**Kick-off memo: wheeled humanoid robot for shelf work**

Warehouse and workshop customers need goods sorted and parts moved between shelves and benches built for people. We will build a wheeled humanoid robot with two arms and five-finger hands, in pilot lots of 60 a year. It is a premium product: function comes before price.

**Work**
- Each arm carries 5 kg at full reach, which is at least 600 mm from shoulder centre to hand flange.
- Both hands, loaded, work 100 mm ahead of the robot's front edge, from a tray at 300 mm to a shelf at 1,750 mm, with the elbows still bent.
- An elbow must be able to avoid a shelf upright while the hand keeps its position and angle.
- Tools use ISO 9409-1-31.5-4-M5.

**Getting about**
- It passes doorways 800 mm wide and 2,000 mm high, turns round in a 1 m aisle, and lines up sideways along a shelf without shunting.
- It carries loads at 1.2 m/s on level indoor floors, at 10 to 35 °C.
- Mass is at most 160 kg, for customers' platform lifts.
- It runs 8 hours on a charge, at 48 V and an average of 280 W.

**People nearby**
- After an emergency stop or a power failure it neither falls over nor drops its load.
- A gap that could crush a hand must be guarded or sense the touch.
- A trapped person must be freed without restarting the robot.
- No cable hangs outside.

**Service**
A wheel or a joint drive is changed at the customer's site with hand tools.

**Our limits**
We are a small robot builder. This volume will not pay for hardened mould tools, and a few fitters assemble each robot at the bench.

## Design

## What the shelf asks of the body

The arm is 302 + 263 + 122 = 687 mm from shoulder to hand flange, and about 752 mm to the middle of the palm. I count an elbow as bent below 90% of that, or about 680 mm. The shoulder must then drop to about 830 mm for the tray and rise to about 1,240 mm for the shelf. That is over 400 mm of lift.

For the loads I estimate 75 kg in the base, 23 in shank and thigh, 25 from pelvis to head, 8 in each arm and 0.6 in each hand. With 10 kg carried, the total is about 150 kg.

## Getting down to the tray and standing steadily

| Choice | Alternative | Why it loses |
|---|---|---|
| Leg folding at ankle, knee and hip | Telescopic column | With the shoulder at 830 mm, only about 250 mm remains between the deck and the hip's drum. Two moving stages of 206 mm would overlap by some 40 mm, too little to carry a leaning torso |
| Four omni wheels on the diagonals | Two driven wheels and castors | Each sideways correction needs a shunt |
| Four wheels | Three omni wheels | At 312 mm from the middle, three put the tipping edge at 156 mm; four put it at 221 mm |
| Seven axes an arm | Six | A fixed hand leaves the elbow no free movement |
| Wrist pitch by push rod | Drive on the pitch axis | A 77 mm drive beside the 74 mm cross makes 151 mm; above it, the fork stays 114 mm wide |

The shank folds back 75° into a well in the base. The hip drops from 906 to 352 mm and the shoulder to 820 mm. The palm then reaches the tray at 672 mm from the shoulder. The well's floor slopes at 15°, parallel to the folded shank, and lies 26 mm under its round ends.

The packs stand low on either side of the ankle. The lower deck is 10 mm steel, about 23 kg before holes; aluminium would save 15 kg exactly where weight steadies the robot.

## Twenty joints from five drives

Cables must pass through the joints, so each has a hollow strain-wave drive with a frameless motor, a brake and two encoders. The wheels pass no cable and use bought planetary gearmotors.

| Joint | Static case unless stated | Needs, N m | Rated / peak |
|---|---|---|---|
| Ankle | 150 kg × 0.15 m × 9.81, at the balance limit | 221 | 294 / 640 |
| Knee | Tray, torso upright: (6×0.19 + 25×0.37 + 16×0.56 + 11.2×0.80) × 9.81 | 278 | 294 / 640 |
| Hip | Upright, arms straight ahead: (11.2×0.75 + 16×0.30) × 9.81 | 129 | 294 / 640 |
| Waist | 9.7 kg m² × 6.3 rad/s² | 61 | 137 / 300 |
| Neck | 3 kg × 0.1 m × 9.81 | 3 | 16 / 25 |
| Shoulder, 2 | (5×0.75 + 8×0.30 + 0.6×0.77) × 9.81 | 65 | 67 / 150 |
| Arm twist, elbow | (5.6×0.45 + 3×0.20) × 9.81 | 31 | 40 / 80 |
| Forearm twist, wrist | Load 0.19 m from the wrist | 11 | 16 / 25 |
| Wheel | 150 kg at 1 m/s², shared by four | 5.4 | 20 / 45 |

The knee's brake holds 5 × 160 = 800 N m and the shoulder's 1.4 × 100 = 140 N m. Each leg drive has a ball bearing opposite it, so its link is held on both sides.

## Thin places in the arm

The shoulder cheek is 14 mm of 7075. Beside its cable slot 53 mm of width remains: 60 N m / 1,730 mm³ = 35 MPa.

The push rod works on a 27 mm crank. At 45° the lever is 19 mm, so 11 N m gives 580 N. The eye has 22 mm² left round its bush: 26 MPa. The elbow axis stands 23 mm ahead of the arm's line, which lets the forearm fold 140°.

Finger servos have self-locking worms, so a grip stays closed without power. A square shaft and steel plates take their torque into the nylon.

## Making sixty without moulds

| Pieces | Material | Process and what it asks |
|---|---|---|
| Drive housings; hubs and rotor shafts | 6061; 7075 | Turned in two chuckings, then milled or drilled |
| Shank plates, torso frame, most arm housings | 6061 | Milled from block; pockets open to the cutter |
| Thigh plates, arm cheeks, most wrist pieces | 7075 | Milled; higher stress |
| Lower and upper decks | S235; 5052 | Laser cut flat |
| Base cover and skirts | ABS, 2.9 mm | Vacuum-formed and routed; widest below the cover's edge, so that it leaves its tool |
| Thigh covers; shank hoods | ABS | Milled; filament printed |
| Body and arm covers, palms, fingers | PA12 | Powder printed; screw bosses built in |
| Knuckle plates, finger links | 304 | Laser cut |
| Wheel covers and rings | Acrylic | Laser cut, bonded |

Gear sets, motors, bearings, brakes, servo drives, packs, cameras, scanners, finger servos and the six-axis force sensors are bought.

## Power and cables through moving joints

Two 1,150 Wh packs give 2,300 / 280 = 8.2 h. Five leads climb the leg through the 30 mm bores of the support stubs. Arm leads run from drive to drive, through the hollow shafts as far as the wrist, and step down from 2.5 to 0.75 mm² with a fuse at each step. They are threaded singly and latched into their plugs afterwards.

Two fans move 9 L/s through the torso. Its 95 W warms that air by at most about 9 K.

## Stopping, and letting someone go

The stop button starts a controlled stop; then the contactors open and the brakes close. With the centre of mass 40 mm off the middle and 520 mm high, the robot tips at (220 − 40) / 520 × 9.81 = 3.4 m/s². The controller therefore allows full speed only inside those limits, and 0.25 m/s with the load far out.

A contact mat lies on the well's floor and a strip on each rim. A touch stops the ankle and lifts it. Four hold-to-run buttons on the back free the brakes by group; the shorted motors then let a limb sink slowly. A sinking leg would close further on a trapped hand, so lifting eyes must stay fitted at the neck, with its sleeve open round them: a hoist kept at the site then takes the torso's weight before that button is pressed.

## Building and reaching it again

Drives are built on the bench. The chassis comes first, then shank, thigh with pelvis and torso frame, head and arms, with the torso's shells last. Most of the leg's frame joints are aligned on a mandrel, reamed together and pinned. Drive dowels have 0.03 mm of play in their links, so one drive can replace another.

For a wheel, the base cover comes off, then four screws free half the skirt.

## Check against the brief

| Target | Verdict |
|---|---|
| 5 kg an arm | Not yet shown at the shoulder, even for a load centred at the palm and held still: its 65 of 67 N m rests on estimated masses. The arm must be weighed, and lightened if too heavy. The shoulder has only 2 N m spare, which a load centred 40 mm further out uses up |
| Holding 5 kg in one hand | Missed in a straight-finger pinch: the link turns the tip 1.25 times as fast as the knuckle, so the pad's lever is 77 + 1.25 × 35 = 121 mm, and 0.6 N m gives 5 N a finger. Four fingers at friction 0.6 hold about 2.4 kg; heavier goods lie on curled fingers or between both palms, which is to be tested. The finger servos must give 0.6 × 5 / 2.4 × 0.6 / 0.4 = 1.9 N m, to hold 5 kg at friction 0.4 too; they have to fit the fingers' 19 mm spacing, and their added weight the shoulder's spare |
| Reach 600 mm | Met: 687 mm |
| Tray and shelf | Met for reach with an upright torso: 672 mm at the tray and 588 at the shelf, under 680. The knee's 278 of 294 N m rests on estimated masses. Leaning, or stretching the loaded arms straight ahead in the deepest crouch, puts the knee over its rating: an estimated 329 N m, 441 at worst, under the 640 peak. Gear life and motor heat must be worked out for these poses, then tested |
| Elbow avoids uprights | The seventh axis frees the elbow; how far it swings within the wrist's ±45° of pitch has to be worked out at tray and shelf |
| Tool face | Met at the tool flange, with hand and force sensor off: four M5 on 31.5 mm, 20 mm seat, 5 mm pin |
| Doorway | Met: 704 × 1,750 mm |
| 1 m aisle | Met with arms held in: about 870 mm swept, leg fully folded |
| Sideways travel | Met: four driven omni wheels on the diagonals |
| 1.2 m/s | The wheels reach 10.5 rad/s × 0.102 m / cos 45° = 1.5 m/s, loads low and close. A carrying pose with 10 kg that keeps within 40 and 520 mm has yet to be worked out |
| 160 kg | Met by estimate: 140 kg; the larger packs add 250 / 1,150 of the present two's 16.4 kg, or 3.6 kg, which leaves 16 kg for the other changes |
| 8 hours | Just met, with new packs run flat: 8.2 h. Missed once they have lost 3% of their capacity. Each pack must hold 280 × 8 / 2 / 0.8 = 1,400 Wh, to last 8 h at 80% of its capacity; room for the larger case has to be found |
| 10 to 35 °C | To be tested, once the drives' heat under their closed covers is worked out for 35 °C |
| Stop without falling or dropping | Brakes and worms hold: 800 N m against 441 at the knee, 140 against 65 at the shoulder. The wheel brakes' deceleration must be compared with the 3.4 m/s² that tips the robot; braking at speed to be tested |
| Crushing gaps | Sensed in the well; elsewhere sensing by motor current is to be tested, and any gap where it fails needs a contact strip |
| Freeing a person | To be tested; flat packs need a charger first. A small reserve battery must then feed the controller, the drives' logic and the brake coils; its size has to be worked out |
| No cable outside | Missed: three leads cross the back of each wrist in the open, and the thumb's thin lead shows at its root. A soft gaiter must enclose them at each wrist and thumb; how long it lasts, and whether the rolling hand clears it, is to be tested |
| Service on site | To be tested, for drives and wheels. Lifted 215 mm, the base cover's top is at 467 mm, but an upright leg's thigh starts at 446 mm, so the leg must be posed to let it pass |
| Price | Not costed |
| No hardened moulds, few fitters | Met for moulds: our own pieces are cut, printed or vacuum-formed. The fitters' hours are still to be estimated |

The model that follows has none of these five changes yet. I hold back its release until all five are in and the open sums and tests are done.

design.py (build123d, millimetres) builds the pieces and their assembly, and ends with product, the parts list, where each made piece names the folder of its shop programs. Its other words: bodies: what moves as one, the first standing still; joins: how the copies of a body hold; joints: a tree, each at 0 in the pose drawn; loops: pins that close a linkage; couples: gears, screws, belts and cables; rolls: how it runs on the floor; cables: drawn only; order: each copy with the way it comes from, and how far; show: about six seconds of the product at work; along: threaded on before the wire is fixed; yearly: how many are made in a year; spec: the ratings, loads, sizes and flows of such a product; drives: what moves each axis; tools: tool points with their payload; tolerances: datums, sizes and fits that matter, by piece. Part 1 of 5:

FILE: design.py
"""A wheeled humanoid with a folding leg, two seven-axis arms and five-finger hands."""

import math
from bisect import bisect
from collections import defaultdict, namedtuple
from contextlib import contextmanager
from functools import cache, partial
from itertools import accumulate
from types import SimpleNamespace

from build123d import *


# ---------------------------------------------------------------- axes (the robot faces -y; its left is +x)
ANKLE_Z = 159
KNEE_Z, HIP_Z, WAIST_Z = 519, 906, 1027
SHOULDER_X, SHOULDER_Z = 241, 1374
UPPER_ARM, FOREARM, HAND_FLANGE = 302, 263, 122
ELBOW_Y = -23  # the elbow stands ahead of the arm's axis, so that it folds 140 degrees
ARM_SEAM, FOREARM_SEAM = -170, -129  # below the shoulder and below the elbow
ARM_LEAN, HAND_LEAN = 1.2, 3
NECK_Y, NECK_Z = 14, 1436  # seat of the neck's yaw module
NOD_Y, NOD_Z = -12, 1572
PAYLOAD = 5
BEND = 3.3  # of cables, in diameters
CORE_D, SIGNAL_D = {0.75: 1.5, 1.5: 2.1, 2.5: 2.7, 6: 4.3}, 3  # thin-wall single cores by their mm2; the signal cable beside them
SEAM_W = 0.6  # of a seam that is a groove

# ---------------------------------------------------------------- joint modules
# od: housing; lid: the link's plate that it is screwed to; tie: thread and circle of the housing's screws; out: of the hub's screws; dowel: the hub's two, their circle, length and depth;
# spline: outside, width; pitch_d, cup: flexspline; roller, ball: bore, outside, width; seat: length of the ball bearing's; seal: shaft, bore, width; tube: outside, wall; tube_seal: bore, width;
# rear, tail: the bearings at the back of rotor and tube; motor: outside, stack, over windings, air gap, bore; lead: the motor's cable; socket: length, width and height of each of the drive's two power sockets, with its plug in.
THIN_BEARINGS = {6705: (25, 32, 4), 6706: (30, 37, 4), 6709: (45, 55, 6), 6710: (50, 62, 6), 6800: (10, 19, 5), 6801: (12, 21, 5), 6805: (25, 37, 7), 6806: (30, 42, 7)}
MODULES = {s: SimpleNamespace(size=s, **v) for s, v in {
    17: dict(od=60, lid=7, tie=(3, 51), out=(3, 19), dowel=(3, 23, 8, 4.5), spline=(57, 6), pitch_d=43.2, cup=13, roller=(25, 41, 8), seal=(30, 37, 4), ball=(17, 26, 7), seat=6, tube=(10, 1), tube_seal=(14, 3), rear=6705, tail=6800,
             motor=(50, 8, 16, 35, 28), lead=3, brake=7, parts=4.5, socket=(11, 6.5, 5), ratio=100, rated=16, peak=25, motor_nm=0.25, brake_nm=0.3, amps=5, grams=dict(gear=125, motor=100, brake=55, roller=45)),
    20: dict(od=76, lid=7, tie=(3, 64), out=(4, 22), dowel=(4, 30, 10, 4.5), spline=(71, 7.5), pitch_d=50.8, cup=16, roller=(30, 55, 10), seal=(38, 48, 4), ball=(17, 26, 7), seat=7, tube=(10, 1), tube_seal=(14, 3), rear=6705, tail=6800,
             motor=(60, 13, 21, 43, 33), lead=3.5, brake=9, parts=6, socket=(13, 10.2, 5.2), ratio=100, rated=40, peak=80, motor_nm=0.65, brake_nm=0.7, amps=7, grams=dict(gear=230, motor=210, brake=110, roller=120)),
    25: dict(od=90, lid=8, tie=(4, 75), out=(5, 30), dowel=(5, 40, 12, 5), spline=(85, 10), pitch_d=63.5, cup=17, roller=(40, 65, 10), seal=(50, 58, 4), ball=(20, 32, 10), seat=8, tube=(12, 1), tube_seal=(16, 3), rear=6706, tail=6801,
             motor=(70, 18, 28, 51, 40), lead=4, brake=10, parts=6, socket=(14, 13, 6), ratio=100, rated=67, peak=150, motor_nm=1.25, brake_nm=1.4, amps=10, grams=dict(gear=400, motor=380, brake=170, roller=160)),
    32: dict(od=116, lid=10, tie=(5, 102), out=(8, 45), dowel=(5, 60, 16, 7), spline=(111, 14), pitch_d=81.3, cup=21, roller=(60, 90, 13), seal=(70, 80, 5), ball=(35, 47, 10), seat=10, tube=(25, 1.5), tube_seal=(32, 4), rear=6709, tail=6805,
             motor=(85, 23, 34, 63, 51), lead=5, brake=12, parts=8, socket=(16, 16, 8), ratio=100, rated=137, peak=300, motor_nm=2.4, brake_nm=2.5, amps=15, grams=dict(gear=850, motor=650, brake=300, roller=300)),
    40: dict(od=140, lid=12, tie=(6, 120), out=(10, 54), dowel=(6, 70, 16, 7.5), spline=(135, 17), pitch_d=101.6, cup=22, roller=(70, 100, 13), seal=(80, 90, 5), ball=(40, 52, 10), seat=10, tube=(30, 1.5), tube_seal=(37, 4), rear=6710, tail=6806,
             motor=(115, 25, 38, 87, 72), lead=6, brake=14, parts=8, socket=(16, 16, 8), ratio=160, rated=294, peak=640, motor_nm=4.3, brake_nm=5, amps=20, grams=dict(gear=1600, motor=1290, brake=650, roller=350))}.items()}
PILOT = 2  # the roller bearing stands out of the housing and centres the module in its link
NIP = 0.03  # both seats of the roller bearing are this much shorter than its rings, so that the screws clamp them
LINK_GAP, SPIGOT = 1, 1  # between two links, and how deep the hub sits in the driven one
PRESS, CLOSE, PIN_PLAY, SLIP, BOND = 0.02, 0.02, 0.03, 0.04, 0.06  # on diameters; PIN_PLAY: round dowels that join pieces reamed apart
FLAT = 0.6  # on the rotor shaft: one drives the wave generator, one the brake disc
BOARD_T, CAP_T, ENCODER, LAND = 1.6, 1.5, 3.5, 1  # LAND: in the hub's bore; tube and bush stop on it
SIGNAL_SOCKET, SOCKET_GAP, RELAY = (7.5, 5), 0.6, (10, 6.5)  # width and height, 8 poles in two rows at 1.25; the relay that shorts the windings
HUB_DOWELS, CUP_DOWELS, HOUSING_DOWELS, BRAKE_SCREWS = (-60, 60), (-90, 90), (-105, 105), (-120, 120)  # angles from the plug: hub, housing and brake each fit one way only
for m in MODULES.values():  # heights from the mounting face; the output looks up
    m.z_out = m.lid + LINK_GAP + SPIGOT
    m.z_roller = PILOT - m.roller[2]
    m.z_spline = m.z_roller - m.cup
    m.z_motor = m.z_spline - m.spline[1]
    m.z_wall, m.z_ball = m.z_motor - 2 - m.seat, m.z_motor - 2 - m.ball[2]
    m.z_stack = m.z_wall - 0.5 - (m.motor[2] - m.motor[1]) / 2
    m.z_brake = m.z_wall - 1 - m.motor[2]
    m.z_magnets = m.z_brake + THIN_BEARINGS[m.rear][2]  # where they end
    m.z_end = m.z_brake - m.brake
    m.z_tail = m.z_end + 0.1 + THIN_BEARINGS[m.tail][2]  # the shoulder for the tube's bearing
    m.z_board = m.z_end - ENCODER
    m.z_cap = m.z_board - BOARD_T - m.parts - CAP_T
    m.boss, m.cup_pilot = 2.5 + m.out[0] / 2, m.tube[0] + (3 if m.size < 32 else 5)  # the flexspline's boss, and the hub's spigot that centres it
    m.shell = m.motor[0] + 7  # motor housing and cap
    m.board_d = m.shell - 4
    m.board_pcd = m.board_d - 7
    m.power_y, m.signal_y = (m.socket[1] + SOCKET_GAP) / 2, m.socket[1] + (SIGNAL_SOCKET[0] + 3 * SOCKET_GAP) / 2  # four sockets in a row: power and signals, in on one side and on at the other
    m.half_plug = m.signal_y + SIGNAL_SOCKET[0] / 2
    m.plug_to = math.floor(math.sqrt((m.board_d / 2) ** 2 - m.half_plug ** 2))
    m.plug_from, m.z_back = m.plug_to - m.socket[0], m.z_board - BOARD_T
    m.guide = (m.tube[0] - 2 * m.tube[1] - 1, m.tube[0] + 1, 0.7, 1.4)  # the cap's cable guide: bore, outside, gap to the tube, radius of its mouth
    m.lead_r = (m.motor[0] - m.lead) / 2 - 1  # the motor's cable runs straight back, through a notch in the brake
    m.brake_seat, m.brake_room = m.ball[0] + 6, 2 * m.lead_r - m.lead - 3
    m.nose = m.ball[0] - 2  # the wave generator's bore
    m.flats = [(m.nose / 2 - FLAT, m.z_motor - 1.7, m.z_spline - 0.5), (m.brake_seat / 2 - FLAT, m.z_end - 2.4, m.z_brake - 0.5)]  # y; z from, to
    m.bush = m.z_out - PILOT - LAND  # length of the cable bush in the hub's mouth
    m.barrel = m.od + 1  # bore of a link that goes round it
S17, S20, S25, S32, S40 = MODULES.values()

# ---------------------------------------------------------------- base
DECK_Z, DECK_T, DECK_HALF, DECK_CORNER = 32, 10, 326, 282
DECK_TOP = DECK_Z + DECK_T
SHELF_Z, SHELF_T, SHELF_IN = 196, 4, 126  # the two upper decks
WHEEL_R, WHEEL_OUT, ROLLER_R = 102, 312, 25
WHEEL_ANGLES = {"front left": -45, "front right": -135, "rear left": 45, "rear right": 135}
BRACKET_IN, BRACKET_T, BRACKET_W = 268, 12, 110
WHEEL_FACE, DISC_Z, DISC_R, RING_W, TONGUE_W, TONGUE_END = 353, 105, 98, 8, 41, -23
SCANNERS = [(170, -192), (-192, 170)]
WELL_IN, WELL_OUT, WELL_Z = 87, 120, 172  # the leg folds back into it
WELL_SLOPE, WELL_FLOOR, WELL_LEGS = 15, (78, 77, 266), [(83, 110), (83, 290)]
WELL_LIP, WELL_SILL, MAT_T, MAT_LEADS = 28, 150, 4, [(-70, 8), (-50, 8), (70, 8)]  # the floor reaches on under the ankle; height of the rear panel's edge; the contact mat
EDGE_STRIP, EDGE_LEAD = (30, 66, 326), 73  # contact strip on each rim of the well: width, y from, to; y of its lead
CAMERA_POST = (313, 319)  # y from, to: it carries the rear camera
BATTERY, BATTERY_X, BATTERY_SCREWS = (172, 160, 144), 210, [(x, y) for x in (-60, 60) for y in (-88, 88)]
FOOT_T = 3  # of the bought units that are screwed down from above
PANEL_X, PANEL_Y, PANEL_T = 95, 345, 4  # seats of the power button and the charging socket, at the rear
SWITCHGEAR_Y, CONTACTOR_X, PRECHARGE = -112, 36, (76, -130)
CONTACTOR_STUDS, FUSE_STUDS, STUD_H = (9, 52), (22, 24), 10  # M6: from the middle, and the height of their seat
STUD_FUSE, TAB_T = 34, 1.5  # a small fuse that is bolted to a stud: its length from there, and its tab
BUS_BLOCK, BUS_AT = (110, 44, 28), (-150, -153)  # on the right upper deck: its fuses and terminals lie open when the base cover is off
POWER_BOARD, SPACER_H = (130, 90), 8
BOARD_HOLES = [(x, y * (POWER_BOARD[1] / 2 - 5)) for x in (5 - POWER_BOARD[0] / 2, -13, POWER_BOARD[0] / 2 - 5) for y in (-1, 1)]
BOARD_PLUGS = {"supply": (0, 36), "precharge": (22, 36), "right coil": (-42, 37), "left coil": (42, 37), "controller": (0, -37), "right scanner": (-42, -37), "left scanner": (42, -37), "stop": (22, -37)}
BASE_ROWS = [(20, 335), (29, 339), (50, 347), (68, 351), (116, 350), (145, 349), (165, 345.5), (186, 339), (209, 325), (221, 313), (232, 296), (244, 265), (250, 212), (252, 150)]
SKIRT_Z, SKIRT_GAP, FORMED_T = 29, 0.4, 2.9
SKIRT_EDGE = [(158, 245, -79), (12, 127, 107), (-32, 107, 122), (-199, 112, -38)]  # arcs of the dark skirt's upper edge, seen along a wheel's axle: across, height, radius
SPLICE_SCREWS, COVER_POSTS = [(315, -76), (315, 76)], [(140 * x, 75 * y) for x in (-1, 1) for y in (-1, 1)]
SKIRT_SCREWS = [(66, 85), (66, 135)]  # at the robot's sides: from the joint, height
SLOT_HALF, SLOT_FRONT = 85.5, -71
SCANNER_COLLAR, SCANNER_HOLE = 84, 84.2

# ---------------------------------------------------------------- leg
DRUM_R, COVER_T, SHANK_HALF, SHANK_DEEP = 73, 2.5, 84, 69
SHANK_IN, PELVIS_IN = 72, 68  # inner faces of the side plates
THIGH_IN, THIGH_T, THIGH_OUT, THIGH_EDGE = 87, 14, 116, 12
PEDESTAL_T, PEDESTAL_HALF = 18, 70
LEG_GRIP = 9.5  # under the heads of the hubs' screws
SUPPORT = (40, 52, 7)  # ball bearing opposite each leg drive
WEB_Y, WEB_T, WEB_CROWN = 46, 12, 12
WEB_Z, WEB_SCOOP = (585, 790), 32
PLATE_FLOOR, CLIP_Z = 4, 10  # under the pockets of the leg's plates; height of the cables in a clip
APRON_HALF, APRON_R, APRON_Z = 59, 83, 858
PELVIS_TOP_T, PELVIS_NECK = 20, 26
APRON_TOP = 984
TRUNK_WAY = (16, 30, 90, 4)  # in the pelvis's support cheek: half width; from, to above the hip; depth
PELVIS_ROWS = [(HIP_Z, 84, -APRON_R, APRON_R, 42, 62, 74, 36, 7), (APRON_TOP - 8, 84, -85, 85, 42, 66, 74, 30, 8), (996, 86.3, -86.5, 86.5, 46, 71, 71, 25, 11), (1005, 89, -87, 87, 47, 74, 70, 22, 13), (1015, 88, -87, 87, 42, 70, 69, 31, 18),
               (WAIST_Z - 1, 87, -87, 87, 38, 68, 68, 38, 22)]  # as the torso's rows

# ---------------------------------------------------------------- torso and head
RIB_IN, RIB_T, RIB_NOSE = 60, 10, 70  # the torso's side plates
CUP_FACE, CUP_FLANGE, CUP_PCD = 158, 120, 109  # shoulder cup
SHELL_T, SHELL_SPLIT, FLANK_Z = 3, -16, 1191
YOKE_Z = 1364  # seam across the back, between the arms' openings
CAMERA, CAMERA_WINDOW, CAMERA_SCREWS = (115, 24, 24), (113, 20), 95
CHEST_CAMERA_Z, HEAD_CAMERA_Z, BASE_CAMERA_Z, STOP_Z = 1270, 1683, 112, 1335
RELEASE_X, RELEASE_Y, RELEASE_Z = (-81, -44, 44, 81), 104, 1312  # seats of the buttons that free the brakes of the right arm, the wheels, the leg and the left arm, on the back
FAN, FAN_SEAT, FAN_SCREWS = (60, 15), (110, 17, 1248), 50  # one behind each flank's vents: width and depth; x, y, z
LOUVRES = [(x, 1086 + 9 * k) for x in (-25, 25) for k in range(9)]  # the air's inlet, low in the back
CAMERA_HUB = (44, 24, 8, 1)
FISHEYE_X, FISHEYE_Z, EAR_Z = 28.5, 1559, 1610
BEZEL = [(100, 26), (109.5, 15), (112, 12), (113, 9)]  # round the chest's camera: how far ahead, and how much larger than the window
MICROPHONES = [(-51, 1407), (-17, 1408), (17, 1408), (51, 1407)]
LIGHT_TIP, LIGHT_Z, LIGHT_W = (104, 1344), 1322, 4.8
# height, half width, front, back, half width of the flat front, x and y of the crease in the corner, half depth of the flat side, blend
WAIST_ROWS = [(WAIST_Z + 1, 87, -87, 87, 38, 68, 68, 38, 22), (1075, 88, -88, 88, 42, 67, 75, 38, 14), (1104, 92, -90, 90, 46, 67, 80, 38, 6), (1133, 100, -92, 92, 50, 74, 81, 38, 4),
              (1162, 113, -95, 95, 54, 89, 77, 37, 4), (1177, 123, -97, 97, 55, 101, 71, 37, 4), (FLANK_Z, 135, -98, 98, 56, 110, 64, 36, 6)]
CHEST_ROWS = [WAIST_ROWS[-1], (1264, 155, -106, 106, 68, 128, 70, 42, 8), (1298, 165, -110, 109, 82, 139, 75, 48, 10), (1328, 171, -105, 106, 108, 151, 78, 54, 10), (1385, 171, -86, 94, 144, 163, 77, 58, 9),
              (1414, 171, -72, 84, 148, 164, 68, 54, 9), (1427, 165, -64, 78, 140, 157, 61, 46, 10), (1442, 138, -52, 69, 106, 128, 49, 33, 12), (1456, 106, -38, 60, 66, 94, 37, 20, 14), (1465, 84, -27, 53, 44, 71, 28, 13, 14)]
NECKLINE = [(0, 1438), (20, 1440), (30, 1446), (41, 1454), (62, 1459), (88, 1466)]
NECK_ROWS = [(1430, 80, -53, 62, 2.6), (1446, 81, -40, 56, 2.5), (1463, 81, -28, 52, 2.3), (1471, 66, -25, 51, 2.2), (1478, 54, -23, 49, 2.2), (1493, 39, -19, 46, 2.3), (1507, 31, -16, 44, 2.4), (1526, 26, -14, 42, 2.6)]
HEAD_ROWS = [(1522, 22, -76, -30, 2.6), (1528, 42, -84, 4, 2.7), (1539, 56, -91, 32, 2.8), (1551, 63, -95, 50, 2.9), (1574, 72, -97, 70, 2.9), (1597, 76, -95, 82, 2.9), (1614, 78, -92, 87, 3), (1648, 79, -92, 92, 3.1),
             (1683, 78, -94, 91, 3.2), (1714, 75, -87, 81, 3), (1726, 69, -79, 73, 2.8), (1737, 57, -65, 59, 2.6), (1745, 40, -46, 40, 2.4), (1750, 12, -16, 10, 2.2)]
VISOR_ROWS = [(1608, 80, -101, 85, 3.2), (1648, 80, -100, 85, 3.3), (1683, 79, -97, 85, 3.5), (1700, 76, -92, 80, 3.3), (1718, 66, -77, 70, 3)]
VISOR_EDGE = [(0, 1614), (30, 1615), (46, 1622), (57, 1644), (68, 1678), (74, 1720)]
HEAD_SPLIT, NOD_SEAT = 14, 28
LIFTING_X = 47  # two M8 threads under the neck's sleeve take DIN 580 eye bolts, to sling the robot for service

# ---------------------------------------------------------------- arm (drawn as the left one: +x is outward)
SHOULDER_R, SHOULDER_HALF, CAP_R, CAP_Y = 54, 53, 55, 73
CHEEK_T, ARM_LUG_Y, ARM_LUG_Z, ARM_LAP = 14, 63.5, -67, 26  # the cheek laps ARM_LAP onto the housing's head
LAP_SCREWS, LAP_DOWELS = [(x, z) for x in (-14, 14) for z in (-73, -87)], [(-23, -80), (23, -80)]
CAP_SCREWS, CAP_SEAM, RING_SEAM = [(-27, -71), (27, -71), (0, -87)], [(28, -95), (44, -58)], -161
FOOT_TOP, FOOT_Z, EARS_T = -48.5, -58, 8  # the forearm cheek's foot, and the housing's ears under it
FOOT_SCREWS, FOOT_DOWELS = [(x, y) for x in (-33, 33) for y in (-17, 17)], [(-36.5, 0), (36.5, 0)]
ELBOW_R, ELBOW_IN, ELBOW_OUT = 47, -41, 51
ELBOW_HOLE = (3, 22)  # in the drum's front: from its inner edge, and above the axis
CRANK_Z, CRANK_R, CROSS_R, CROSS_HALF, LINK_HEAD_R = 93, 27, 44, 37, 27  # about the wrist's centre
FORK_HOLE, CROSS_SCOOP = (50, 46), (15, 29, -35.5, 5)  # x, z; radius, x, z, depth
FLANGE_D, FLANGE_Z = 67, (-82, -56)
SENSOR_D, ADAPTER_T, COLLAR_D, COLLAR_H = 62, 5, 34, 10
SENSOR_NOTCH, SENSOR_NOTCHES = (10, 1.5, 2), (-114, -66, 66, 114)  # in the force sensor's lower rim: wide, high, deep; angles
ARM_ROWS = [(ARM_SEAM - 0.5, 46, 46, 2), (-145, 46, 46.5, 2), (-124, 46, 53, 2.2), (-108, 46.5, 65, 3), (-95, 47, 72.5, 4.4), (-74, 47, 73, 5.8), (-58, 46, 73, 6), (-30, 47, 72, 6)]  # height, half width, half depth, fullness
ELBOW_ROWS = [(1, 38, -40, 25, 3.6), (14, 39, -40, 31, 3.4), (30, 40, -40, 37, 3), (46, 42, -38, 39, 2.7), (62, 40, -38, 40, 2.6), (90, 42, -41, 42, 2.3), (115, 45, -45, 45, 2.05), (130, 46, -46, 46, 2)]  # above the elbow
FOREARM_ROWS = [(FOREARM_SEAM - 0.5, 37, -37, 37, 2), (-100, 38, -38, 37.5, 2), (-84, 40, -39, 38, 2.15), (-70, 46, -42, 38, 2.7), (-56, 55.5, -50, 38, 3.8), (-41, 62, -59, 36, 4.6), (-20, 65, -68, 30, 5.5), (0, 66, -70, 25, 6),
                (20, 65, -65.5, 19.5, 6), (33, 63, -56.5, 10.5, 6), (42, 60, -44, -2, 6), (47, 55, -29, -17, 6)]
FORK_ROWS = [(-17, 48, 5, 6), (-12, 51, 13, 6), (0, 53.5, 18, 6), (34, 55, 24, 6), (70, 57, 39, 7), (95, 57, 42.5, 7), (114, 56, 41, 6), (126, 54, 38.5, 4), (135, 47, 37, 3)]
# ---------------------------------------------------------------- hand (from the flange; the palm looks to -x, the thumb is in front)
PALM_ROWS = [(-112, -6, 13, 37, 4), (-106, -10, 19, 40, 4.5), (-100, -13, 22, 41, 4.5), (-85, -15, 26, 42, 4.2), (-60, -18, 27, 42, 3.8), (-36, -26, 28, 43, 3.8), (-22, -26, 28, 41, 3.6), (-15, -22, 24, 31, 3), (-COLLAR_H - 0.3, -18, 18, 19, 2.2)]
KNUCKLE_X, KNUCKLES = -3, {"index": (-28.5, -104), "middle": (-9.5, -111), "ring": (9.5, -104), "little": (28.5, -83)}  # y, z
RIDGE, PALM_HOLE = (11, 1.2), (-1, -80)  # wide, high: one runs down the back of the hand to each finger; x, z of the hole in the thumb's edge
FINGER_W, FINGER_R, PHALANX, FINGERTIP, TIP_BEND = 16, 8.8, 42, 50, 18
LINK_ANCHOR, LINK_EYE = (4, -5.2), (-5, -4)  # x, z from the knuckle and from the middle joint
THUMB_ROOT, THUMB_SWING, THUMB_SPREAD, THUMB_BASE, THUMB_TIP = (-17, -32, -42), 28, 38, 31, 39
PAD, PAD_SEAT, PAD_BACK = (16, 8, 2.5), 5.6, 15  # grip pad; its seat, from a finger's axis and from its tip
PALM_PADS = [(-15.5, y, -74) for y in (-9, 9)]
SERVO_BODY, SERVO_HEAD = (12, 10, 9, 28), (8, -5, 3)  # thick, wide, from, to; radius, from, to
SERVO_WORM, SERVO_SCREWS, SERVO_LEAD = (7.5, 3), (13, 24), 18.5  # the worm's distance from the output, and the radius of its case; heights of the two threads and of the lead
KNUCKLE_SQUARE, KNUCKLE_PLATE = 4, (4, 14, 8, 1.2)  # the square shaft; the plate on it: over and under the shaft, wide, thick


# ================================================================ modelling helpers
X, Y, Z = Vector(1, 0, 0), Vector(0, 1, 0), Vector(0, 0, 1)
SIDE, FRONT, PLAN = Plane.YZ, Plane.XZ, Plane.XY  # SIDE's offsets are x, FRONT's are -y, PLAN's are z
CUT, KEEP = Mode.SUBTRACT, Mode.INTERSECT


def polar(radius, angle):
    return radius * math.cos(math.radians(angle)), radius * math.sin(math.radians(angle))


def bolt_circle(pcd, count, start=0):
    return [polar(pcd / 2, start + 360 * k / count) for k in range(count)]


def belt(*circles):
    """The face inside a belt that runs anticlockwise round circles (x, y, r); r < 0 is a hollow, r = 0 a corner."""
    runs, edges = [], []
    for (ax, ay, ar), (bx, by, br) in zip(circles, circles[1:] + circles[:1]):
        turn = math.atan2(by - ay, bx - ax) - math.acos(max(-1, min(1, (ar - br) / math.hypot(bx - ax, by - ay))))
        out = Vector(math.cos(turn), math.sin(turn))
        runs.append((Vector(ax, ay) + out * ar, Vector(bx, by) + out * br, Vector(-out.Y, out.X)))
    for (a, b, way), (c, _, _) in zip(runs, runs[1:] + runs[:1]):
        edges += [Edge.make_line(a, b)] if (b - a).length > 1e-4 else []
        edges += [Edge.make_tangent_arc(b, way, c)] if (c - b).length > 1e-4 else []
    return Face(Wire(edges))


def oblong(x0, x1, y0, y1, r=0):
    return belt((x0 + r, y0 + r, r), (x1 - r, y0 + r, r), (x1 - r, y1 - r, r), (x0 + r, y1 - r, r))


def disc(r, x=0, y=0):
    return Face(Wire.make_circle(r, Plane((x, y, 0))))


def slot(length, width, x=0, y=0):
    return belt((x - (length - width) / 2, y, width / 2), (x + (length - width) / 2, y, width / 2))


def polygon(*points):
    return Face(Wire.make_polygon(points))


def both_sides(half):
    """A curve's points from the middle out to +x, mirrored to run from -x to +x."""
    return [(-x, z) for x, z in half[:0:-1]] + list(half)


def beyond(curve, level):
    """The face between a smooth curve and a level line."""
    (x0, z0), (x1, z1) = curve[0], curve[-1]
    return Face(Wire([Edge.make_spline([Vector(p) for p in curve]), *Wire.make_polygon([(x1, z1), (x1, level), (x0, level), (x0, z0)], close=False).edges()]))


def prism(plane, face, start, end):
    return Solid.extrude(plane.offset(start) * face, plane.z_dir * (end - start))


def pad(plane, face, start, end, mode=Mode.ADD):
    """Extrudes an outline between two offsets of a plane."""
    extrude(plane.offset(start) * face, end - start, dir=plane.z_dir, mode=mode)


def block(x0, x1, y0, y1, z0, z1):
    return prism(PLAN, oblong(*sorted((x0, x1)), *sorted((y0, y1))), z0, z1)


def rod(at, way, d, length):
    return Solid.make_cylinder(d / 2, length, Plane(Vector(at), z_dir=way))


def spin(profile, mode=Mode.ADD, at=Location()):
    """Revolves a profile of (diameter, z)."""
    revolve(at * polygon(*[(d / 2, 0, z) for d, z in profile]), Axis.Z.located(at), mode=mode)


def ring_profile(bore, outside, z0, z1):
    return [(bore, z0), (outside, z0), (outside, z1), (bore, z1)]


def chamfered(profile):
    """A profile of (diameter, z), in which a third number is that corner's chamfer."""
    out = []
    for k, (d, z, *size) in enumerate(profile):
        for other in (profile[k - 1], profile[(k + 1) % len(profile)]) if size else ():
            f = size[0] / math.hypot((other[0] - d) / 2, other[1] - z)
            out.append((d + (other[0] - d) * f, z + (other[1] - z) * f))
        out += [] if size else [(d, z)]
    return out


def round_section(z, x0, x1, y0, y1, n, wall, count):
    """A level outline: n = 2 is an ellipse, 6 nearly a rectangle."""
    size = lambda u, v: (abs(u) ** n + abs(v) ** n) ** (1 / n)
    fine = [((x0 + x1 + (x1 - x0 - 2 * wall) * u / size(u, v)) / 2, (y0 + y1 + (y1 - y0 - 2 * wall) * v / size(u, v)) / 2) for u, v in (polar(1, k / 2) for k in range(721))]
    run = [0, *accumulate(math.dist(a, b) for a, b in zip(fine, fine[1:]))]

    def point(k):
        s = run[-1] * (k % count) / count
        i = min(bisect(run, s) - 1, 719)
        return Vector(*(a + (b - a) * (s - run[i]) / (run[i + 1] - run[i]) for a, b in zip(fine[i], fine[i + 1])), z)

    way, half = lambda k: (point(k + 0.05) - point(k - 0.05)) * 10, count // 2
    return Wire([Edge.make_spline([point(a + k) for k in range(half + 1)], [way(a + 0.003), way(a + half - 0.003)], parameters=list(range(half + 1)), scale=False) for a in (count // 8, count // 8 + half)])


def facet_section(z, wide, y0, y1, flat, bevel_x, bevel_y, side, blend, wall):
    """A level outline with a flat front, back and sides, and two facets at each corner, blended into each other."""
    deep = (y1 - y0) / 2 - wall
    quarter = [Vector(flat - 0.3 * wall, -deep), Vector(bevel_x - 0.8 * wall, 0.7 * wall - bevel_y), Vector(wide - wall, 0.3 * wall - side)]
    corners = [Vector(0, -deep - 0.02), *quarter, *(Vector(p.X, -p.Y) for p in quarter[::-1]), Vector(0, deep + 0.02)]
    near = lambda a, b: a + (b - a).normalized() * (blend ** -3 + (0.36 * (b - a).length) ** -3) ** (-1 / 3)
    poles = [corners[0], *(p for a, b, c in zip(corners, corners[1:], corners[2:]) for p in (near(b, a), b, near(b, c))), corners[-1]]
    knots = [0, 0, 0, *range(len(poles) - 2), *[len(poles) - 3] * 3]
    return Wire([Edge.make_bspline([(k * p.X, (y0 + y1) / 2 + k * p.Y, z) for p in poles], knots, 3) for k in (1, -1)])


def even(rows, count):
    """Rows at even steps, on curves that pass through the given ones and never overshoot them."""
    steps = [math.hypot(b[0] - a[0], max(abs(v - u) for u, v in zip(a[1:4], b[1:4]))) for a, b in zip(rows, rows[1:])]
    rates = [[(v - u) / h for u, v in zip(a, b)] for a, b, h in zip(rows, rows[1:], steps)]
    slopes = [rates[0], *([2 * p * q / (p + q) if p * q > 0 else 0 for p, q in zip(a, b)] for a, b in zip(rates, rates[1:])), rates[-1]]
    for i in range(count):
        s, k = i * sum(steps) / (count - 1), 0
        while k < len(steps) - 1 and s > steps[k]:
            s, k = s - steps[k], k + 1
        t, h = s / steps[k], steps[k]
        yield [(1 + 2 * t) * (1 - t) ** 2 * a + t * (1 - t) ** 2 * h * p + t * t * (3 - 2 * t) * b + t * t * (t - 1) * h * q for a, b, p, q in zip(rows[k], rows[k + 1], slopes[k], slopes[k + 1])]


def sculpt(*runs, wall=0, ends=(0, 0), levels=22, points=32):
    """A smooth body through rising rows of round or faceted sections, with a crease between one run of rows and the next.
    With wall it is the room inside; ends moves its lowest and highest row up."""
    z0, z1 = runs[0][0][0], runs[-1][-1][0]
    lift = lambda z: z + ends[0] + (ends[1] - ends[0]) * (z - z0) / (z1 - z0)
    section = lambda z, *sizes: round_section(lift(z), *sizes, wall, points) if len(sizes) == 5 else facet_section(lift(z), *sizes, wall)
    lofts = [Solid.make_loft([section(*row) for row in even(rows, levels)]) for rows in runs]
    return lofts[0] if len(lofts) == 1 else lofts[0].fuse(*lofts[1:]).solid()


def centred(rows):
    """Rows (z, half width, half depth, n) or (z, half width, front, back, n) in the form that sculpt takes."""
    return [(z, -wide, wide, *((-depth[0], depth[0]) if len(depth) == 1 else depth), n) for z, wide, *depth, n in rows]


# ---------------------------------------------------------------- holes: each screw and module is placed once, and its holes follow from that
PITCH = {2: 0.4, 2.5: 0.45, 3: 0.5, 4: 0.7, 5: 0.8, 6: 1, 8: 1.25, 10: 1.5}
TAP_DRILL = {2: 1.6, 2.5: 2.05, 3: 2.5, 4: 3.3, 5: 4.2, 6: 5, 8: 6.8, 10: 8.5}
CLEAR = {2: 2.4, 2.2: 2.6, 2.5: 2.9, 2.9: 3.4, 3: 3.4, 3.5: 4, 4: 4.5, 5: 5.5, 6: 6.6, 8: 9, 10: 11}
HEAD = {"ISO4762": {2: (3.8, 2), 2.5: (4.5, 2.5), 3: (5.5, 3), 4: (7, 4), 5: (8.5, 5), 6: (10, 6), 8: (13, 8), 10: (16, 10)},
        "ISO7380": {2.5: (4.7, 1.3), 3: (5.7, 1.65), 4: (7.6, 2.2), 5: (9.5, 2.75), 6: (10.5, 3.3), 8: (14, 4.4), 10: (17.5, 5.5)},
        "ISO10642": {6: (13.44, 3.72)}, "TAPPING": {2.2: (4, 1.8), 2.9: (5.5, 2.4), 3.5: (7, 2.6)}}
LENGTHS = (4, 5, 6, 8, 10, 12, 16, 20, 25, 30, 35, 40, 45, 50, 55, 60, 65, 70)
Bore = namedtuple("Bore", "kind at way d depth")  # kind: clear, sink, cone, tap, pilot, ream, seat, round or boss; way points into the piece
BORES = defaultdict(dict)


def bores(piece, *kinds):
    return [b for b in BORES[piece].values() if b.kind in kinds]


def threads(piece):
    return [{"male": False, "d": b.d, "pitch": PITCH[b.d], "from": b.at, "to": tuple(Vector(b.at) + Vector(b.way) * b.depth)} for b in bores(piece, "tap")]


def drill(piece):
    """Cuts all holes of a piece: threads at their major diameter, the tap drill two pitches deeper, seats with a lead-in."""
    tools = [rod(b.at, b.way, b.d, b.depth) for b in bores(piece, "clear", "sink", "pilot", "ream", "seat", "round")]
    tools += [rod(Vector(b.at) - Vector(b.way) * 0.3, b.way, b.d, b.depth + 0.3) for b in bores(piece, "tap")]
    tools += [rod(Vector(b.at) + Vector(b.way) * b.depth, b.way, TAP_DRILL[b.d], 2 * PITCH[b.d]) for b in bores(piece, "tap")]
    tools += [rod(Vector(b.at) + Vector(b.way) * b.depth, b.way, round(b.d - 0.2, 1), 1) for b in bores(piece, "ream")]
    tools += [Solid.make_cone(b.d / 2 + 0.4, b.d / 2, 0.4, Plane(b.at, z_dir=b.way)) for b in bores(piece, "seat")]
    tools += [Solid.make_cone(b.d / 2, b.d / 2 - b.depth, b.depth, Plane(b.at, z_dir=b.way)) for b in bores(piece, "cone")]
    if tools:
        add(tools, mode=CUT)


def hollow(piece, room, *kept):
    """Hollows a cover, and leaves its screw bosses and whatever else is named standing in the room."""
    kept = [*kept, *(rod(b.at, b.way, b.d, b.depth) for b in bores(piece, "boss"))]
    add(room.cut(*kept) if kept else room, mode=CUT)


def other_hand(piece):
    with BuildPart() as part:
        add(piece)
        mirror(about=Plane.XZ, mode=Mode.REPLACE)
    return part.part


# ================================================================ joint module
def gear_housing_profile(m):
    lip, room, seat = m.z_spline - m.spline[1] / 2 + 0.3, round(m.pitch_d + 1.6), m.z_roller + NIP
    bore = round((m.roller[0] + 3 * m.roller[1]) / 4 - 1)  # the shoulder touches the outer ring only
    return chamfered([(m.roller[1] - PRESS, 0, 0.4), (m.od, 0, 0.5), (m.od, lip, 0.4), (m.spline[0] + SLIP, lip, 0.4), (m.spline[0] + SLIP, m.z_spline), (max(room, bore), m.z_spline),
                      *([(room, m.z_roller - 1.5), (bore, m.z_roller - 1.5)] if room > bore else []), (bore, seat), (m.roller[1] - PRESS, seat)])


def motor_housing_profile(m):
    lip, seat, rim, brake = m.z_motor + m.spline[1] / 2 - 0.3, m.motor[0] + BOND, m.motor[0] - 2.4, m.motor[0] + 2 + CLOSE
    return chamfered([(m.spline[0] + SLIP, lip, 0.4), (m.od, lip, 0.4), (m.od, m.z_wall - 4, 0.5), (m.shell, m.z_wall - 4), (m.shell, m.z_end, 0.4), (brake, m.z_end, 0.4), (brake, m.z_brake), (seat, m.z_brake, 0.4),
                      (seat, m.z_stack), (rim, m.z_stack), (rim, m.z_wall), (m.ball[1] + SLIP, m.z_wall, 0.4), (m.ball[1] + SLIP, m.z_motor - 2), (m.ball[1] - 3, m.z_motor - 2), (m.ball[1] - 3, m.z_motor - 0.8),
                      (round(m.pitch_d + 2), m.z_motor - 0.8), (round(m.pitch_d + 2), m.z_motor), (m.spline[0] + SLIP, m.z_motor)])


def output_hub_profile(m):
    mouth, land, seat, journal = m.tube[0] + BOND, m.tube[0] - 1.2, m.tube[0] + CLOSE, m.roller[0] + 0.01
    pilot, end = m.cup_pilot - CLOSE, m.z_roller - 2.5
    return chamfered([(mouth, m.z_out, 0.4), (m.seal[0], m.z_out, 0.4), (m.seal[0], PILOT - NIP), (journal, PILOT - NIP), (journal, m.z_roller, 0.4), (pilot, m.z_roller), (pilot, end, 0.3), (seat, end, 0.3),
                      (seat, PILOT), (land, PILOT), (land, PILOT + LAND), (mouth, PILOT + LAND)])


def rotor_shaft_profile(m):
    nose, collar, back, end = m.z_spline - 0.5, m.z_stack + 2, m.z_brake - 0.2, m.z_end - 2.4
    plug, seat, magnets, rear = m.nose - SLIP, m.ball[0] + 0.01, m.motor[4] - BOND, THIN_BEARINGS[m.rear][0] + 0.01
    step, hub, mouth, tail = m.z_ball - 0.5, m.brake_seat - SLIP, m.z_stack - m.tube_seal[1] - 1, THIN_BEARINGS[m.tail][1]
    return chamfered([(m.tube[0] + 1.2, nose), (plug, nose, 0.4), (plug, m.z_motor - 2), (seat, m.z_motor - 2, 0.3), (seat, m.z_ball), (m.ball[0] + 3, m.z_ball), (m.ball[0] + 3, step), (m.motor[4] + 3, step),
                      (m.motor[4] + 3, collar), (magnets, collar), (magnets, m.z_magnets - 0.2, 0.4), (rear, m.z_magnets - 0.2), (rear, back, 0.3), (hub, back), (hub, end, 0.3), (m.ball[0] + 3, end), (m.ball[0] + 3, m.z_end - 0.4),
                      (tail + CLOSE, m.z_end + 0.1), (tail + CLOSE, m.z_tail), (tail - 2.5, m.z_tail), (tail - 2.5, mouth), (m.tube_seal[0], mouth, 0.4), (m.tube_seal[0], m.z_stack), (m.tube[0] + 1.2, m.z_stack)])


def turned(piece, profile):
    with BuildPart() as part:
        spin(profile)
        drill(piece)
    return part.part


def make_gear_housing(size):
    return turned(f"Gear housing {size}", gear_housing_profile(MODULES[size]))


def make_motor_housing(size):
    return turned(f"Motor housing {size}", motor_housing_profile(MODULES[size]))


def make_output_hub(size):
    return turned(f"Output hub {size}", output_hub_profile(MODULES[size]))


def make_rotor_shaft(size):
    with BuildPart() as shaft:
        spin(rotor_shaft_profile(MODULES[size]))
        for y, z0, z1 in MODULES[size].flats:
            pad(PLAN, oblong(-20, 20, y, y + 2), z0, z1, CUT)
    return shaft.part


def with_flat(profile, y, z0, z1):
    """A hub whose bore has a flat for the rotor shaft's."""
    with BuildPart() as hub:
        spin(profile)
        pad(PLAN, disc(y + FLAT + 0.5) & oblong(-20, 20, y + 0.05, 40), z0, z1)
    return hub.part


def tube_ends(m):
    return m.z_end - 2.4, PILOT


def make_cable_tube(size):
    """It turns with the output, carries its encoder ring beside its bearing, and keeps the cable off the rotor."""
    m = MODULES[size]
    return turned("", ring_profile(m.tube[0] - 2 * m.tube[1], m.tube[0], *tube_ends(m)))


def make_module_cap(size):
    """Its cable guide stands still behind the turning tube, and is narrower: the leads bend over its round nylon mouth, and stay off the tube's edge."""
    m, name = MODULES[size], f"Module cap {size}"
    (bore, outside, gap, r), way = m.guide, oblong(-1, m.shell, -m.half_plug - 0.5, m.half_plug + 0.5)
    front = tube_ends(m)[0] - gap
    mouth = oblong(0, bore / 2 + r, m.z_back - 1, m.z_back + r) - disc(r, bore / 2 + r, m.z_back + r)
    with BuildPart() as cap:
        spin(chamfered([(bore, m.z_cap, 0.8), (m.shell, m.z_cap, 0.8), (m.shell, m.z_end - 0.2), (m.shell - 3, m.z_end - 0.2), (m.shell - 3, m.z_cap + CAP_T), (outside, m.z_cap + CAP_T), (outside, front), (bore, front, 0.3)]))
        for x, y in bolt_circle(m.board_pcd, 3, 60):  # the posts hold the drive down
            pad(PLAN, disc(4.3, x, y), m.z_cap + 1, m.z_back)
        pad(PLAN, way, m.z_cap - 1, m.z_back, CUT)  # way to the sockets
        add(Solid.revolve(FRONT * mouth.face(), 360, Axis.Z).intersect(prism(PLAN, way, m.z_cap, 0)), mode=CUT)
        drill(name)
    return cap.part


def make_roller_ring(size, outer):
    bore, outside, width = MODULES[size].roller
    mean = (bore + outside) / 2
    with BuildPart() as ring:
        edge, race = (outside, mean + 0.6) if outer else (bore, mean - 0.6)
        spin(chamfered([(edge, PILOT, 0.4), (race, PILOT), (race, PILOT - width), (edge, PILOT - width, 0.4)]))
    return ring.part


def make_ball_ring(sizes, outer, top=0):
    bore, outside, width = sizes
    edge, race = (outside, bore + 0.42 * (outside - bore)) if outer else (bore, bore + 0.36 * (outside - bore))
    return turned("", chamfered([(edge, top, 0.3), (race, top), (race, top - width), (edge, top - width, 0.3)]))


def make_seal(shaft, bore, width, back, way):
    """A lip seal, as sold a little over its bore. Its open side looks along way, to the reducer's grease."""
    profile = [(bore + 0.08, 0), (bore + 0.08, width), (bore - 1.2, width), (bore - 1.2, 1), (shaft + 2, 1), (shaft + 1.4, 2.8), (shaft, 2.4), (shaft + 1, 0)]
    return turned("", [(d, back + way * z) for d, z in profile])


def make_cable_bush(size):
    m = MODULES[size]
    bore, low = m.tube[0] - 2 * m.tube[1], m.z_out - m.bush
    return turned("", chamfered([(bore, low), (m.tube[0], low, 0.3), (m.tube[0], m.z_out), (bore, m.z_out, 0.7 * m.tube[1])]))


def make_circular_spline(size):
    m = MODULES[size]
    return turned(f"Reducer circular spline {size}", ring_profile(m.pitch_d + 0.2, m.spline[0], m.z_motor, m.z_spline))


def make_flexspline(size):
    """The cup's boss also clamps the roller bearing's inner ring."""
    m = MODULES[size]
    boss, floor, skin = m.roller[0] + 4, m.z_roller - m.boss, m.pitch_d - 0.3
    return turned(f"Reducer flexspline {size}", [(m.cup_pilot, m.z_roller), (boss, m.z_roller), (boss, floor + 0.6), (skin - 2, floor + 0.6), (skin, floor - 0.4), (skin, m.z_motor),
                                                 (skin - 1.2, m.z_motor), (skin - 1.2, floor - 0.7), (skin - 2.6, floor), (m.cup_pilot, floor)])


def make_wave_generator(size):
    m = MODULES[size]
    rim, hub, race = m.pitch_d - 1.8, m.ball[0] + 2, 0.82 * m.pitch_d
    return with_flat([(m.nose, m.z_spline - 0.5), (rim, m.z_spline - 0.5), (rim, m.z_motor + 0.3), (race + 2, m.z_motor + 0.3), (race + 2, m.z_motor + 2), (race - 2, m.z_motor + 2), (race - 2, m.z_motor + 0.3),
                      (hub, m.z_motor + 0.3), (hub, m.z_motor - 2), (m.nose, m.z_motor - 2)], m.flats[0][0], m.z_motor, m.z_spline - 0.5)


def make_stator(size):
    m = MODULES[size]
    outside, stack, length, gap, _ = m.motor
    a, b, coil = m.z_stack, m.z_stack - stack, (length - stack) / 2
    return turned("", chamfered([(gap, a), (gap + 2, a), (gap + 2, a + coil, 1), (outside - 4, a + coil, 1), (outside - 4, a), (outside, a), (outside, b), (outside - 4, b), (outside - 4, b - coil, 1), (gap + 2, b - coil, 1), (gap + 2, b), (gap, b)]))


def make_rotor(size):
    m = MODULES[size]
    return turned("", ring_profile(m.motor[4], m.motor[3] - 1.2, m.z_magnets, m.z_stack + 2))


def make_brake_body(size):
    """Its front flange carries the rotor's rear bearing."""
    m = MODULES[size]
    outside, seat, top = m.motor[0] + 2, THIN_BEARINGS[m.rear][1], m.z_magnets - 0.5
    with BuildPart() as brake:
        spin(chamfered([(outside, m.z_brake, 0.3), (outside, m.z_end), (m.brake_seat + 5, m.z_end), (m.brake_seat + 5, m.z_brake - 3.6), (m.brake_room, m.z_brake - 3.6), (m.brake_room, m.z_brake - 1.2), (seat - 2, m.z_brake - 1.2),
                        (seat - 2, m.z_brake - 0.4), (seat + CLOSE, m.z_brake - 0.4), (seat + CLOSE, top, 0.3), (seat + 3, top), (seat + 3, m.z_brake)]))
        for x, y in bolt_circle(m.board_pcd, 3, 60):  # pillars for the drive
            pad(PLAN, disc(2.4, x, y), m.z_board, m.z_end)
        pad(PLAN, oblong(m.brake_room / 2 + 1, outside, -m.lead - 1.5, m.lead + 1.5, 1), m.z_end, m.z_brake, CUT)  # the motor's cable and its plug pass here, and the brake's two wires join them
        drill(f"Brake {size}")
    return brake.part


def make_brake_disc(size):
    """Slides on the rotor shaft's flat; the encoder ring keeps it there."""
    m = MODULES[size]
    bore, hub, rim = m.brake_seat, m.brake_seat + 4, m.brake_room - 1
    return with_flat([(bore, m.z_brake - 0.2), (hub, m.z_brake - 0.2), (hub, m.z_brake - 1.5), (rim, m.z_brake - 1.5), (rim, m.z_brake - 3.3), (hub, m.z_brake - 3.3), (hub, m.z_end - 0.4), (bore, m.z_end - 0.4)],
                     m.flats[1][0], m.z_end - 0.4, m.z_brake - 1)

def make_encoder_ring(size, output):
    """The motor's stops on the brake disc's hub, the output's on the inner ring of the tube's bearing."""
    m = MODULES[size]
    face, back = m.z_end - 2.4, m.z_end - 0.4
    if not output:
        return turned("", ring_profile(m.brake_seat, m.brake_seat + 9, face, back))
    bore, outside, collar = m.tube[0] + CLOSE, m.ball[0] + 2, m.tube[0] + 2.5
    return turned("", [(bore, face), (outside, face), (outside, back), (collar, back), (collar, m.z_end + 0.1), (bore, m.z_end + 0.1)])


def make_servo_drive(size):
    """Round board with both encoder heads and the socket for motor and brake on its face. On its back: bridge, controller, two relays that short the windings, and the four sockets with their fuses."""
    m = MODULES[size]
    back, r, (_, wide, high) = m.z_back, m.board_d / 2, m.socket
    with BuildPart() as board:
        spin(ring_profile(m.guide[1] + 0.6, m.board_d, back, m.z_board))
        for angle in (100, 120, 140, 220, 240, 260):
            pad(PLAN.rotated((0, 0, angle)), oblong(r - 8, r - 2, -2.5, 2.5), back - 1.2, back)
        pad(PLAN, oblong(-r + 9, -r + 17, -4, 4), back - 1.4, back)
        for side in (-1, 1):
            pad(PLAN, oblong(m.plug_from, m.plug_to, side * m.power_y - wide / 2, side * m.power_y + wide / 2), back - high, back)
            pad(PLAN, oblong(m.plug_from, m.plug_to, side * m.signal_y - SIGNAL_SOCKET[0] / 2, side * m.signal_y + SIGNAL_SOCKET[0] / 2), back - SIGNAL_SOCKET[1], back)
            pad(PLAN, Pos(-RELAY[0] / 2 - 1, side * (r + m.guide[1] / 2 - 10) / 2) * oblong(-RELAY[0] / 2, RELAY[0] / 2, -RELAY[1] / 2, RELAY[1] / 2), back - m.parts + 0.5, back)
            pad(PLAN, Pos(2, side * (m.half_plug + 4.5)) * oblong(-1.4, 1.4, -3, 3), back - 2.7, back)  # fuse
        for x in (m.tube[0] / 2 + 2.6, m.brake_seat / 2 + 2.5):
            pad(PLAN, oblong(-x - 1.5, 1.5 - x, -2, 2), m.z_board, m.z_board + 0.7)
        pad(PLAN, oblong(m.lead_r - m.lead / 2 - 0.3, m.lead_r + m.lead / 2 + 0.3, -m.lead - 1, m.lead + 1), m.z_board, m.z_end - 0.5)
        drill(f"Servo drive {size}")
    return board.part


@cache
def make_screw(standard, d, length):
    wide, high = HEAD[standard][d]
    with BuildPart() as screw:
        top = [(wide, high - 0.1 * d), (wide - 0.2 * d, high)] if standard == "ISO4762" else [(wide, 0.2 * high), (0.8 * wide, 0.72 * high), (0.5 * wide, high)]
        tip = [(0.3 * d, -length), (d, 0.8 * d - length)] if standard == "TAPPING" else [(0.76 * d, -length), (d, 0.12 * d - length)]
        sunk = high * (standard == "ISO10642")
        spin([(0, -length), *tip, (d, -sunk), (wide, 0), *([] if sunk else top), (0, high - sunk)])
        pad(PLAN, polygon(*bolt_circle((0.92 if standard == "ISO4762" else 0.72) * d, 6)), 0.45 * high - sunk, high - sunk, CUT)
    return screw.part


def make_pin(d, length):
    return turned("", chamfered([(0, 0), (d, 0, 0.1 * d), (d, length, 0.1 * d), (0, length)]))


# ================================================================ base


def make_lower_deck():
    cut = DECK_CORNER * math.sqrt(2) - DECK_HALF
    corners = [(DECK_HALF, -cut), (DECK_HALF, cut), (cut, DECK_HALF), (-cut, DECK_HALF)]
    with BuildPart() as deck:
        pad(PLAN, polygon(*corners, *[(-x, -y) for x, y in corners]), DECK_Z, DECK_TOP)
        drill("Lower deck")
    return deck.part


def make_upper_deck():
    with BuildPart() as deck:
        tip = (BRACKET_IN + BRACKET_T + 2) * math.sqrt(2) - SHELF_IN - 12
        pad(PLAN, belt((SHELF_IN + 8, -tip + 8, 8), (284, -106, 8), (284, 106, 8), (SHELF_IN + 8, tip - 8, 8)), SHELF_Z, SHELF_Z + SHELF_T)
        pad(PLAN, oblong(160, 260, -70, 70, 20), SHELF_Z, SHELF_Z + SHELF_T, CUT)
        drill("Upper deck")
    return deck.part


def make_wheel_bracket():
    """About the wheel's axle, which is x."""
    with BuildPart() as bracket:
        pad(SIDE, oblong(-BRACKET_W / 2, BRACKET_W / 2, DECK_TOP - WHEEL_R, SHELF_Z - WHEEL_R), BRACKET_IN, BRACKET_IN + BRACKET_T)
        drill("Wheel bracket")
    return bracket.part


def make_wheel_gearmotor():
    with BuildPart() as case:
        spin(chamfered([(0, BRACKET_IN - 80), (84, BRACKET_IN - 80, 3), (84, BRACKET_IN - 62), (96, BRACKET_IN - 62, 2), (96, BRACKET_IN, 1), (56, BRACKET_IN), (56, BRACKET_IN + 10, 0.5), (30.4, BRACKET_IN + 10),
                        (30.4, BRACKET_IN - 25), (0, BRACKET_IN - 25)]), at=Rot(0, 90, 0))
        pad(SIDE, belt((0, 38, 3), (0, 56, 5)), BRACKET_IN - 74, BRACKET_IN - 70)  # the lever opens the brake by hand
        drill("Wheel gearmotor")
    return case.part


KEY = (6, WHEEL_OUT - 16, WHEEL_OUT + 12)  # DIN 6885 A 6 x 6 x 28: width, from, to


def make_wheel_shaft():
    with BuildPart() as shaft:
        spin(chamfered([(0, BRACKET_IN - 24.8), (30, BRACKET_IN - 24.8), (30, WHEEL_OUT - 20), (20, WHEEL_OUT - 20), (20, WHEEL_OUT + 15, 0.8), (0, WHEEL_OUT + 15)]), at=Rot(0, 90, 0))
        pad(PLAN, slot(KEY[2] - KEY[1], KEY[0], (KEY[1] + KEY[2]) / 2), 6.5, 11, CUT)
        drill("Wheel gearmotor shaft")
    return shaft.part


def make_wheel_key():
    with BuildPart() as key:
        pad(PLAN, slot(KEY[2] - KEY[1], KEY[0], (KEY[1] + KEY[2]) / 2), 6.5, 6.5 + KEY[0])
    return key.part


def make_wheel_washer():
    return turned("", ring_profile(8.4, 30, 0, 2.5))


ROLLERS = {"large": (ROLLER_R, 25, 0), "small": (12, 12.5, 30)}  # radius, half length, first angle from the top


def make_omni_wheel():
    """Hub with six forked spokes and the rollers' axles; about its axle, which is z."""
    with BuildPart() as hub:
        spin(chamfered([(20.04, -20), (44, -20, 1), (44, -9), (98, -9, 2), (98, 9, 2), (44, 9), (44, 16, 1), (20.04, 16)]))
        pad(PLAN, oblong(0, 12.8, -KEY[0] / 2, KEY[0] / 2), -20, 16, CUT)
        for k in range(6):
            turn = PLAN.rotated((0, 0, 60 * k + 30))
            pad(turn, polygon((45, -4), (64, -3), (76, -9), (76, 9), (64, 3), (45, 4)), -6, 6)
            for y in (-1, 1):
                pad(turn, polygon((72, 4 * y), (77, 4 * y), (77.5, 12.8 * y), (93, 12.8 * y), (93, 15 * y), (78, 15 * y), (72, 10 * y)), -5, 5)
        for radius, half, first in ROLLERS.values():
            for k in range(6):
                add(Rot(0, 0, 60 * k + first) * rod((WHEEL_R - radius, -half - 2.5, 0), Y, 6, 2 * half + 5))
    return hub.part


def make_roller(kind):
    """Ribbed barrel whose outline is the wheel's; about its axle, which is z."""
    radius, half, _ = ROLLERS[kind]
    ribs, outline = 5 if kind == "large" else 3, []
    d = lambda z, less=0: 2 * (math.sqrt(WHEEL_R ** 2 - z * z) - WHEEL_R + radius - less)
    for k in range(ribs):
        a, b = -half + 2 * half * k / ribs + 0.8 * (k > 0), -half + 2 * half * (k + 1) / ribs - 0.8 * (k < ribs - 1)
        outline += [(d(a, 1.5), a - 0.8)] * (k > 0) + [(d(a), a), (d((a + b) / 2), (a + b) / 2), (d(b), b)]
    return turned("", [(6, -half), *outline, (6, half)])


def make_pedestal(driven):
    """Holds the ankle: one takes the module's hub, the other has a stub for the support bearing. About the ankle's axis."""
    side, foot = 1 if driven else -1, DECK_TOP - ANKLE_Z
    with BuildPart() as stand:
        pad(SIDE, belt((-PEDESTAL_HALF, foot, 0), (PEDESTAL_HALF, foot, 0), (0, 0, 52)), side * THIGH_IN, side * (THIGH_IN + PEDESTAL_T))
        leg_boss(driven, 0, SHANK_IN)
        drill("Ankle drive pedestal" if driven else "Ankle support pedestal")
    return stand.part


def make_battery():
    x, y, z = BATTERY
    with BuildPart() as pack:
        pad(PLAN, oblong(-x / 2, x / 2, -y / 2, y / 2, 8), 0, z)
        chamfer(pack.faces().sort_by(Axis.Z)[-1].edges(), 3)
        pad(PLAN, oblong(-x / 2 + 8, -x / 2 + 34, -20, 20, 3), z, z + 8)  # power, charging and enable socket
        pad(PLAN, oblong(-x / 2 + 10, x / 2 - 10, -y / 2 - 16, y / 2 + 16, 6), 0, FOOT_T)
        drill("Battery")
    return pack.part


def make_unit(piece, x, y, z, r=3, fins=0, feet=0):
    """A bought unit in a plain case that stands on z = 0."""
    with BuildPart() as unit:
        pad(PLAN, oblong(-x / 2, x / 2, -y / 2, y / 2, r), 0, z)
        if feet:
            pad(PLAN, slot(x + 2 * feet, min(y, 20) - 2), 0, FOOT_T)
        if fins:
            add([block(-x, x, (k + 0.75) * y / (fins + 1) - y / 2, (k + 1.25) * y / (fins + 1) - y / 2, z - 6, z) for k in range(fins)], mode=CUT)
        drill(piece)
    return unit.part


def studs(x, seat):
    return [rod((side * x, 0, seat), Z, 6, STUD_H) for side in (-1, 1)]


def stud_threads(x, seat):
    return [{"male": True, "d": 6, "pitch": PITCH[6], "from": (side * x, 0, seat), "to": (side * x, 0, seat + STUD_H)} for side in (-1, 1)]


def make_contactor():
    with BuildPart() as relay:
        pad(PLAN, slot(60, 20), 0, FOOT_T)
        pad(PLAN, disc(19), 0, CONTACTOR_STUDS[1])
        add(studs(*CONTACTOR_STUDS))
        drill("Contactor")
    return relay.part


def make_main_fuse():
    with BuildPart() as holder:
        pad(PLAN, oblong(-28, 28, -11, 11, 4), 0, FUSE_STUDS[1])
        add(studs(*FUSE_STUDS))
        drill("Main fuse")
    return holder.part


def make_stud_fuse():
    """A blade fuse in a holder whose tab lies under a stud's nut, so that no thin wire comes before it."""
    with BuildPart() as holder:
        pad(PLAN, belt((0, 0, 6), (20, 0, 6)) - disc(3.2), 0, TAB_T)
        pad(PLAN, oblong(12, STUD_FUSE, -6, 6, 2), 0, 14)
        pad(PLAN, oblong(17, 29, -2, 2, 0.5), 14, 18)
    return holder.part


def make_nut():
    with BuildPart() as nut:
        pad(PLAN, polygon(*bolt_circle(10 / math.cos(math.pi / 6), 6)) - disc(3), 0, 5.2)
    return nut.part


def make_bus_block():
    """Two rows of terminals on its side, and the blade fuses on top."""
    x, y, z = BUS_BLOCK
    with BuildPart() as bus:
        pad(PLAN, oblong(-x / 2, x / 2, -y / 2, y / 2, 3), 0, z)
        pad(PLAN, slot(x + 24, 18), 0, FOOT_T)
        for k in range(12):
            pad(PLAN, Pos(8 * k - 44, 8) * oblong(-2, 2, -9, 9), z, z + 6)
        drill("Bus block")
    return bus.part


def make_power_board():
    """Makes the two 12 V rails, and switches the contactors' coils and the precharge through the two stop channels"""
    x, y = (size / 2 for size in POWER_BOARD)
    with BuildPart() as board:
        pad(PLAN, oblong(-x, x, -y, y, 3), 0, BOARD_T)
        with Locations(*BOARD_HOLES):
            Hole(1.6)
    return board.part


def make_laser_scanner():
    with BuildPart() as scanner:
        spin(chamfered([(0, 0), (60, 0), (60, 38, 3), (43, 38), (43, 55), (0, 55)]))
        drill("Laser scanner")
    return scanner.part


def make_scanner_window():
    with BuildPart() as dome:
        with Locations((0, 0, 56)):
            Sphere(21)
        add(block(-30, 30, -30, 30, 55, 75), mode=KEEP)
    return dome.part


def make_depth_camera():
    """Looks along +z from its back on z = 0."""
    wide, high, deep = CAMERA
    with BuildPart() as camera:
        pad(PLAN, slot(wide, high), 0, deep)
        for x, d in ((-46, 17), (0, 9), (23, 17), (46, 17)):
            pad(PLAN, disc(d / 2, x), deep - 1.5, deep, CUT)
            pad(PLAN, disc(d / 2 - 2, x), deep - 1.5, deep - 0.5)
        drill("Depth camera")
    return camera.part


def base_profile(wall=0):
    """Heights and half widths of the base's body, or of the room in it."""
    rows = list(even(BASE_ROWS, 30))
    slopes = [Vector(*b) - Vector(*a) for a, b in zip([rows[0], *rows], [*rows[1:], rows[-1]])]
    return [(z + wall * way.Y / way.length, w - wall * way.X / way.length) for (z, w), way in zip(rows, slopes)]


def base_fullness(wall):
    """The room is a little fuller than the body, so that the wall is as thick in the corners."""
    return 3 + 0.004 * wall


def base_loft(profile, wall):
    return Solid.make_loft([round_section(z, -w, w, -w, w, base_fullness(wall), 0, 40) for z, w in profile])


@cache
def base_body(wall=0):
    return base_loft(base_profile(wall), wall)


def skirt_outline(gap=0):
    arcs = [(y, z, r + gap) for y, z, r in SKIRT_EDGE]
    return belt((-255, SKIRT_Z - 50 * gap, 0), (255, SKIRT_Z - 50 * gap, 0), (255, sum(arcs[0][1:]), 0), *arcs, (-255, sum(arcs[-1][1:]), 0))


def cover_opening():
    """The slot for the shank, and behind it the well"""
    return belt((-SLOT_HALF + 4, SLOT_FRONT + 4, 4), (SLOT_HALF - 4, SLOT_FRONT + 4, 4), (SLOT_HALF + 1, 49, -1), (WELL_OUT - 12, 62, 12), (WELL_OUT, 420, 0), (-WELL_OUT, 420, 0), (12 - WELL_OUT, 62, 12), (-SLOT_HALF - 1, 49, -1))


def over_skirt(wall, slide=0):
    """The base's skin above the skirt; slide is room for the skirt to be drawn past it."""
    corner = prism(SIDE, skirt_outline(SKIRT_GAP), 150, 420).rotate(Axis.Z, -45).translate(Y * -slide)
    add(base_body().intersect(block(-400, 400, -400, 400, 60, 300)))
    add(base_body(wall), mode=CUT)
    for half in (corner, corner.mirror(Plane.YZ)):
        add(half, mode=CUT)
        add(half.mirror(Plane.XZ), mode=CUT)
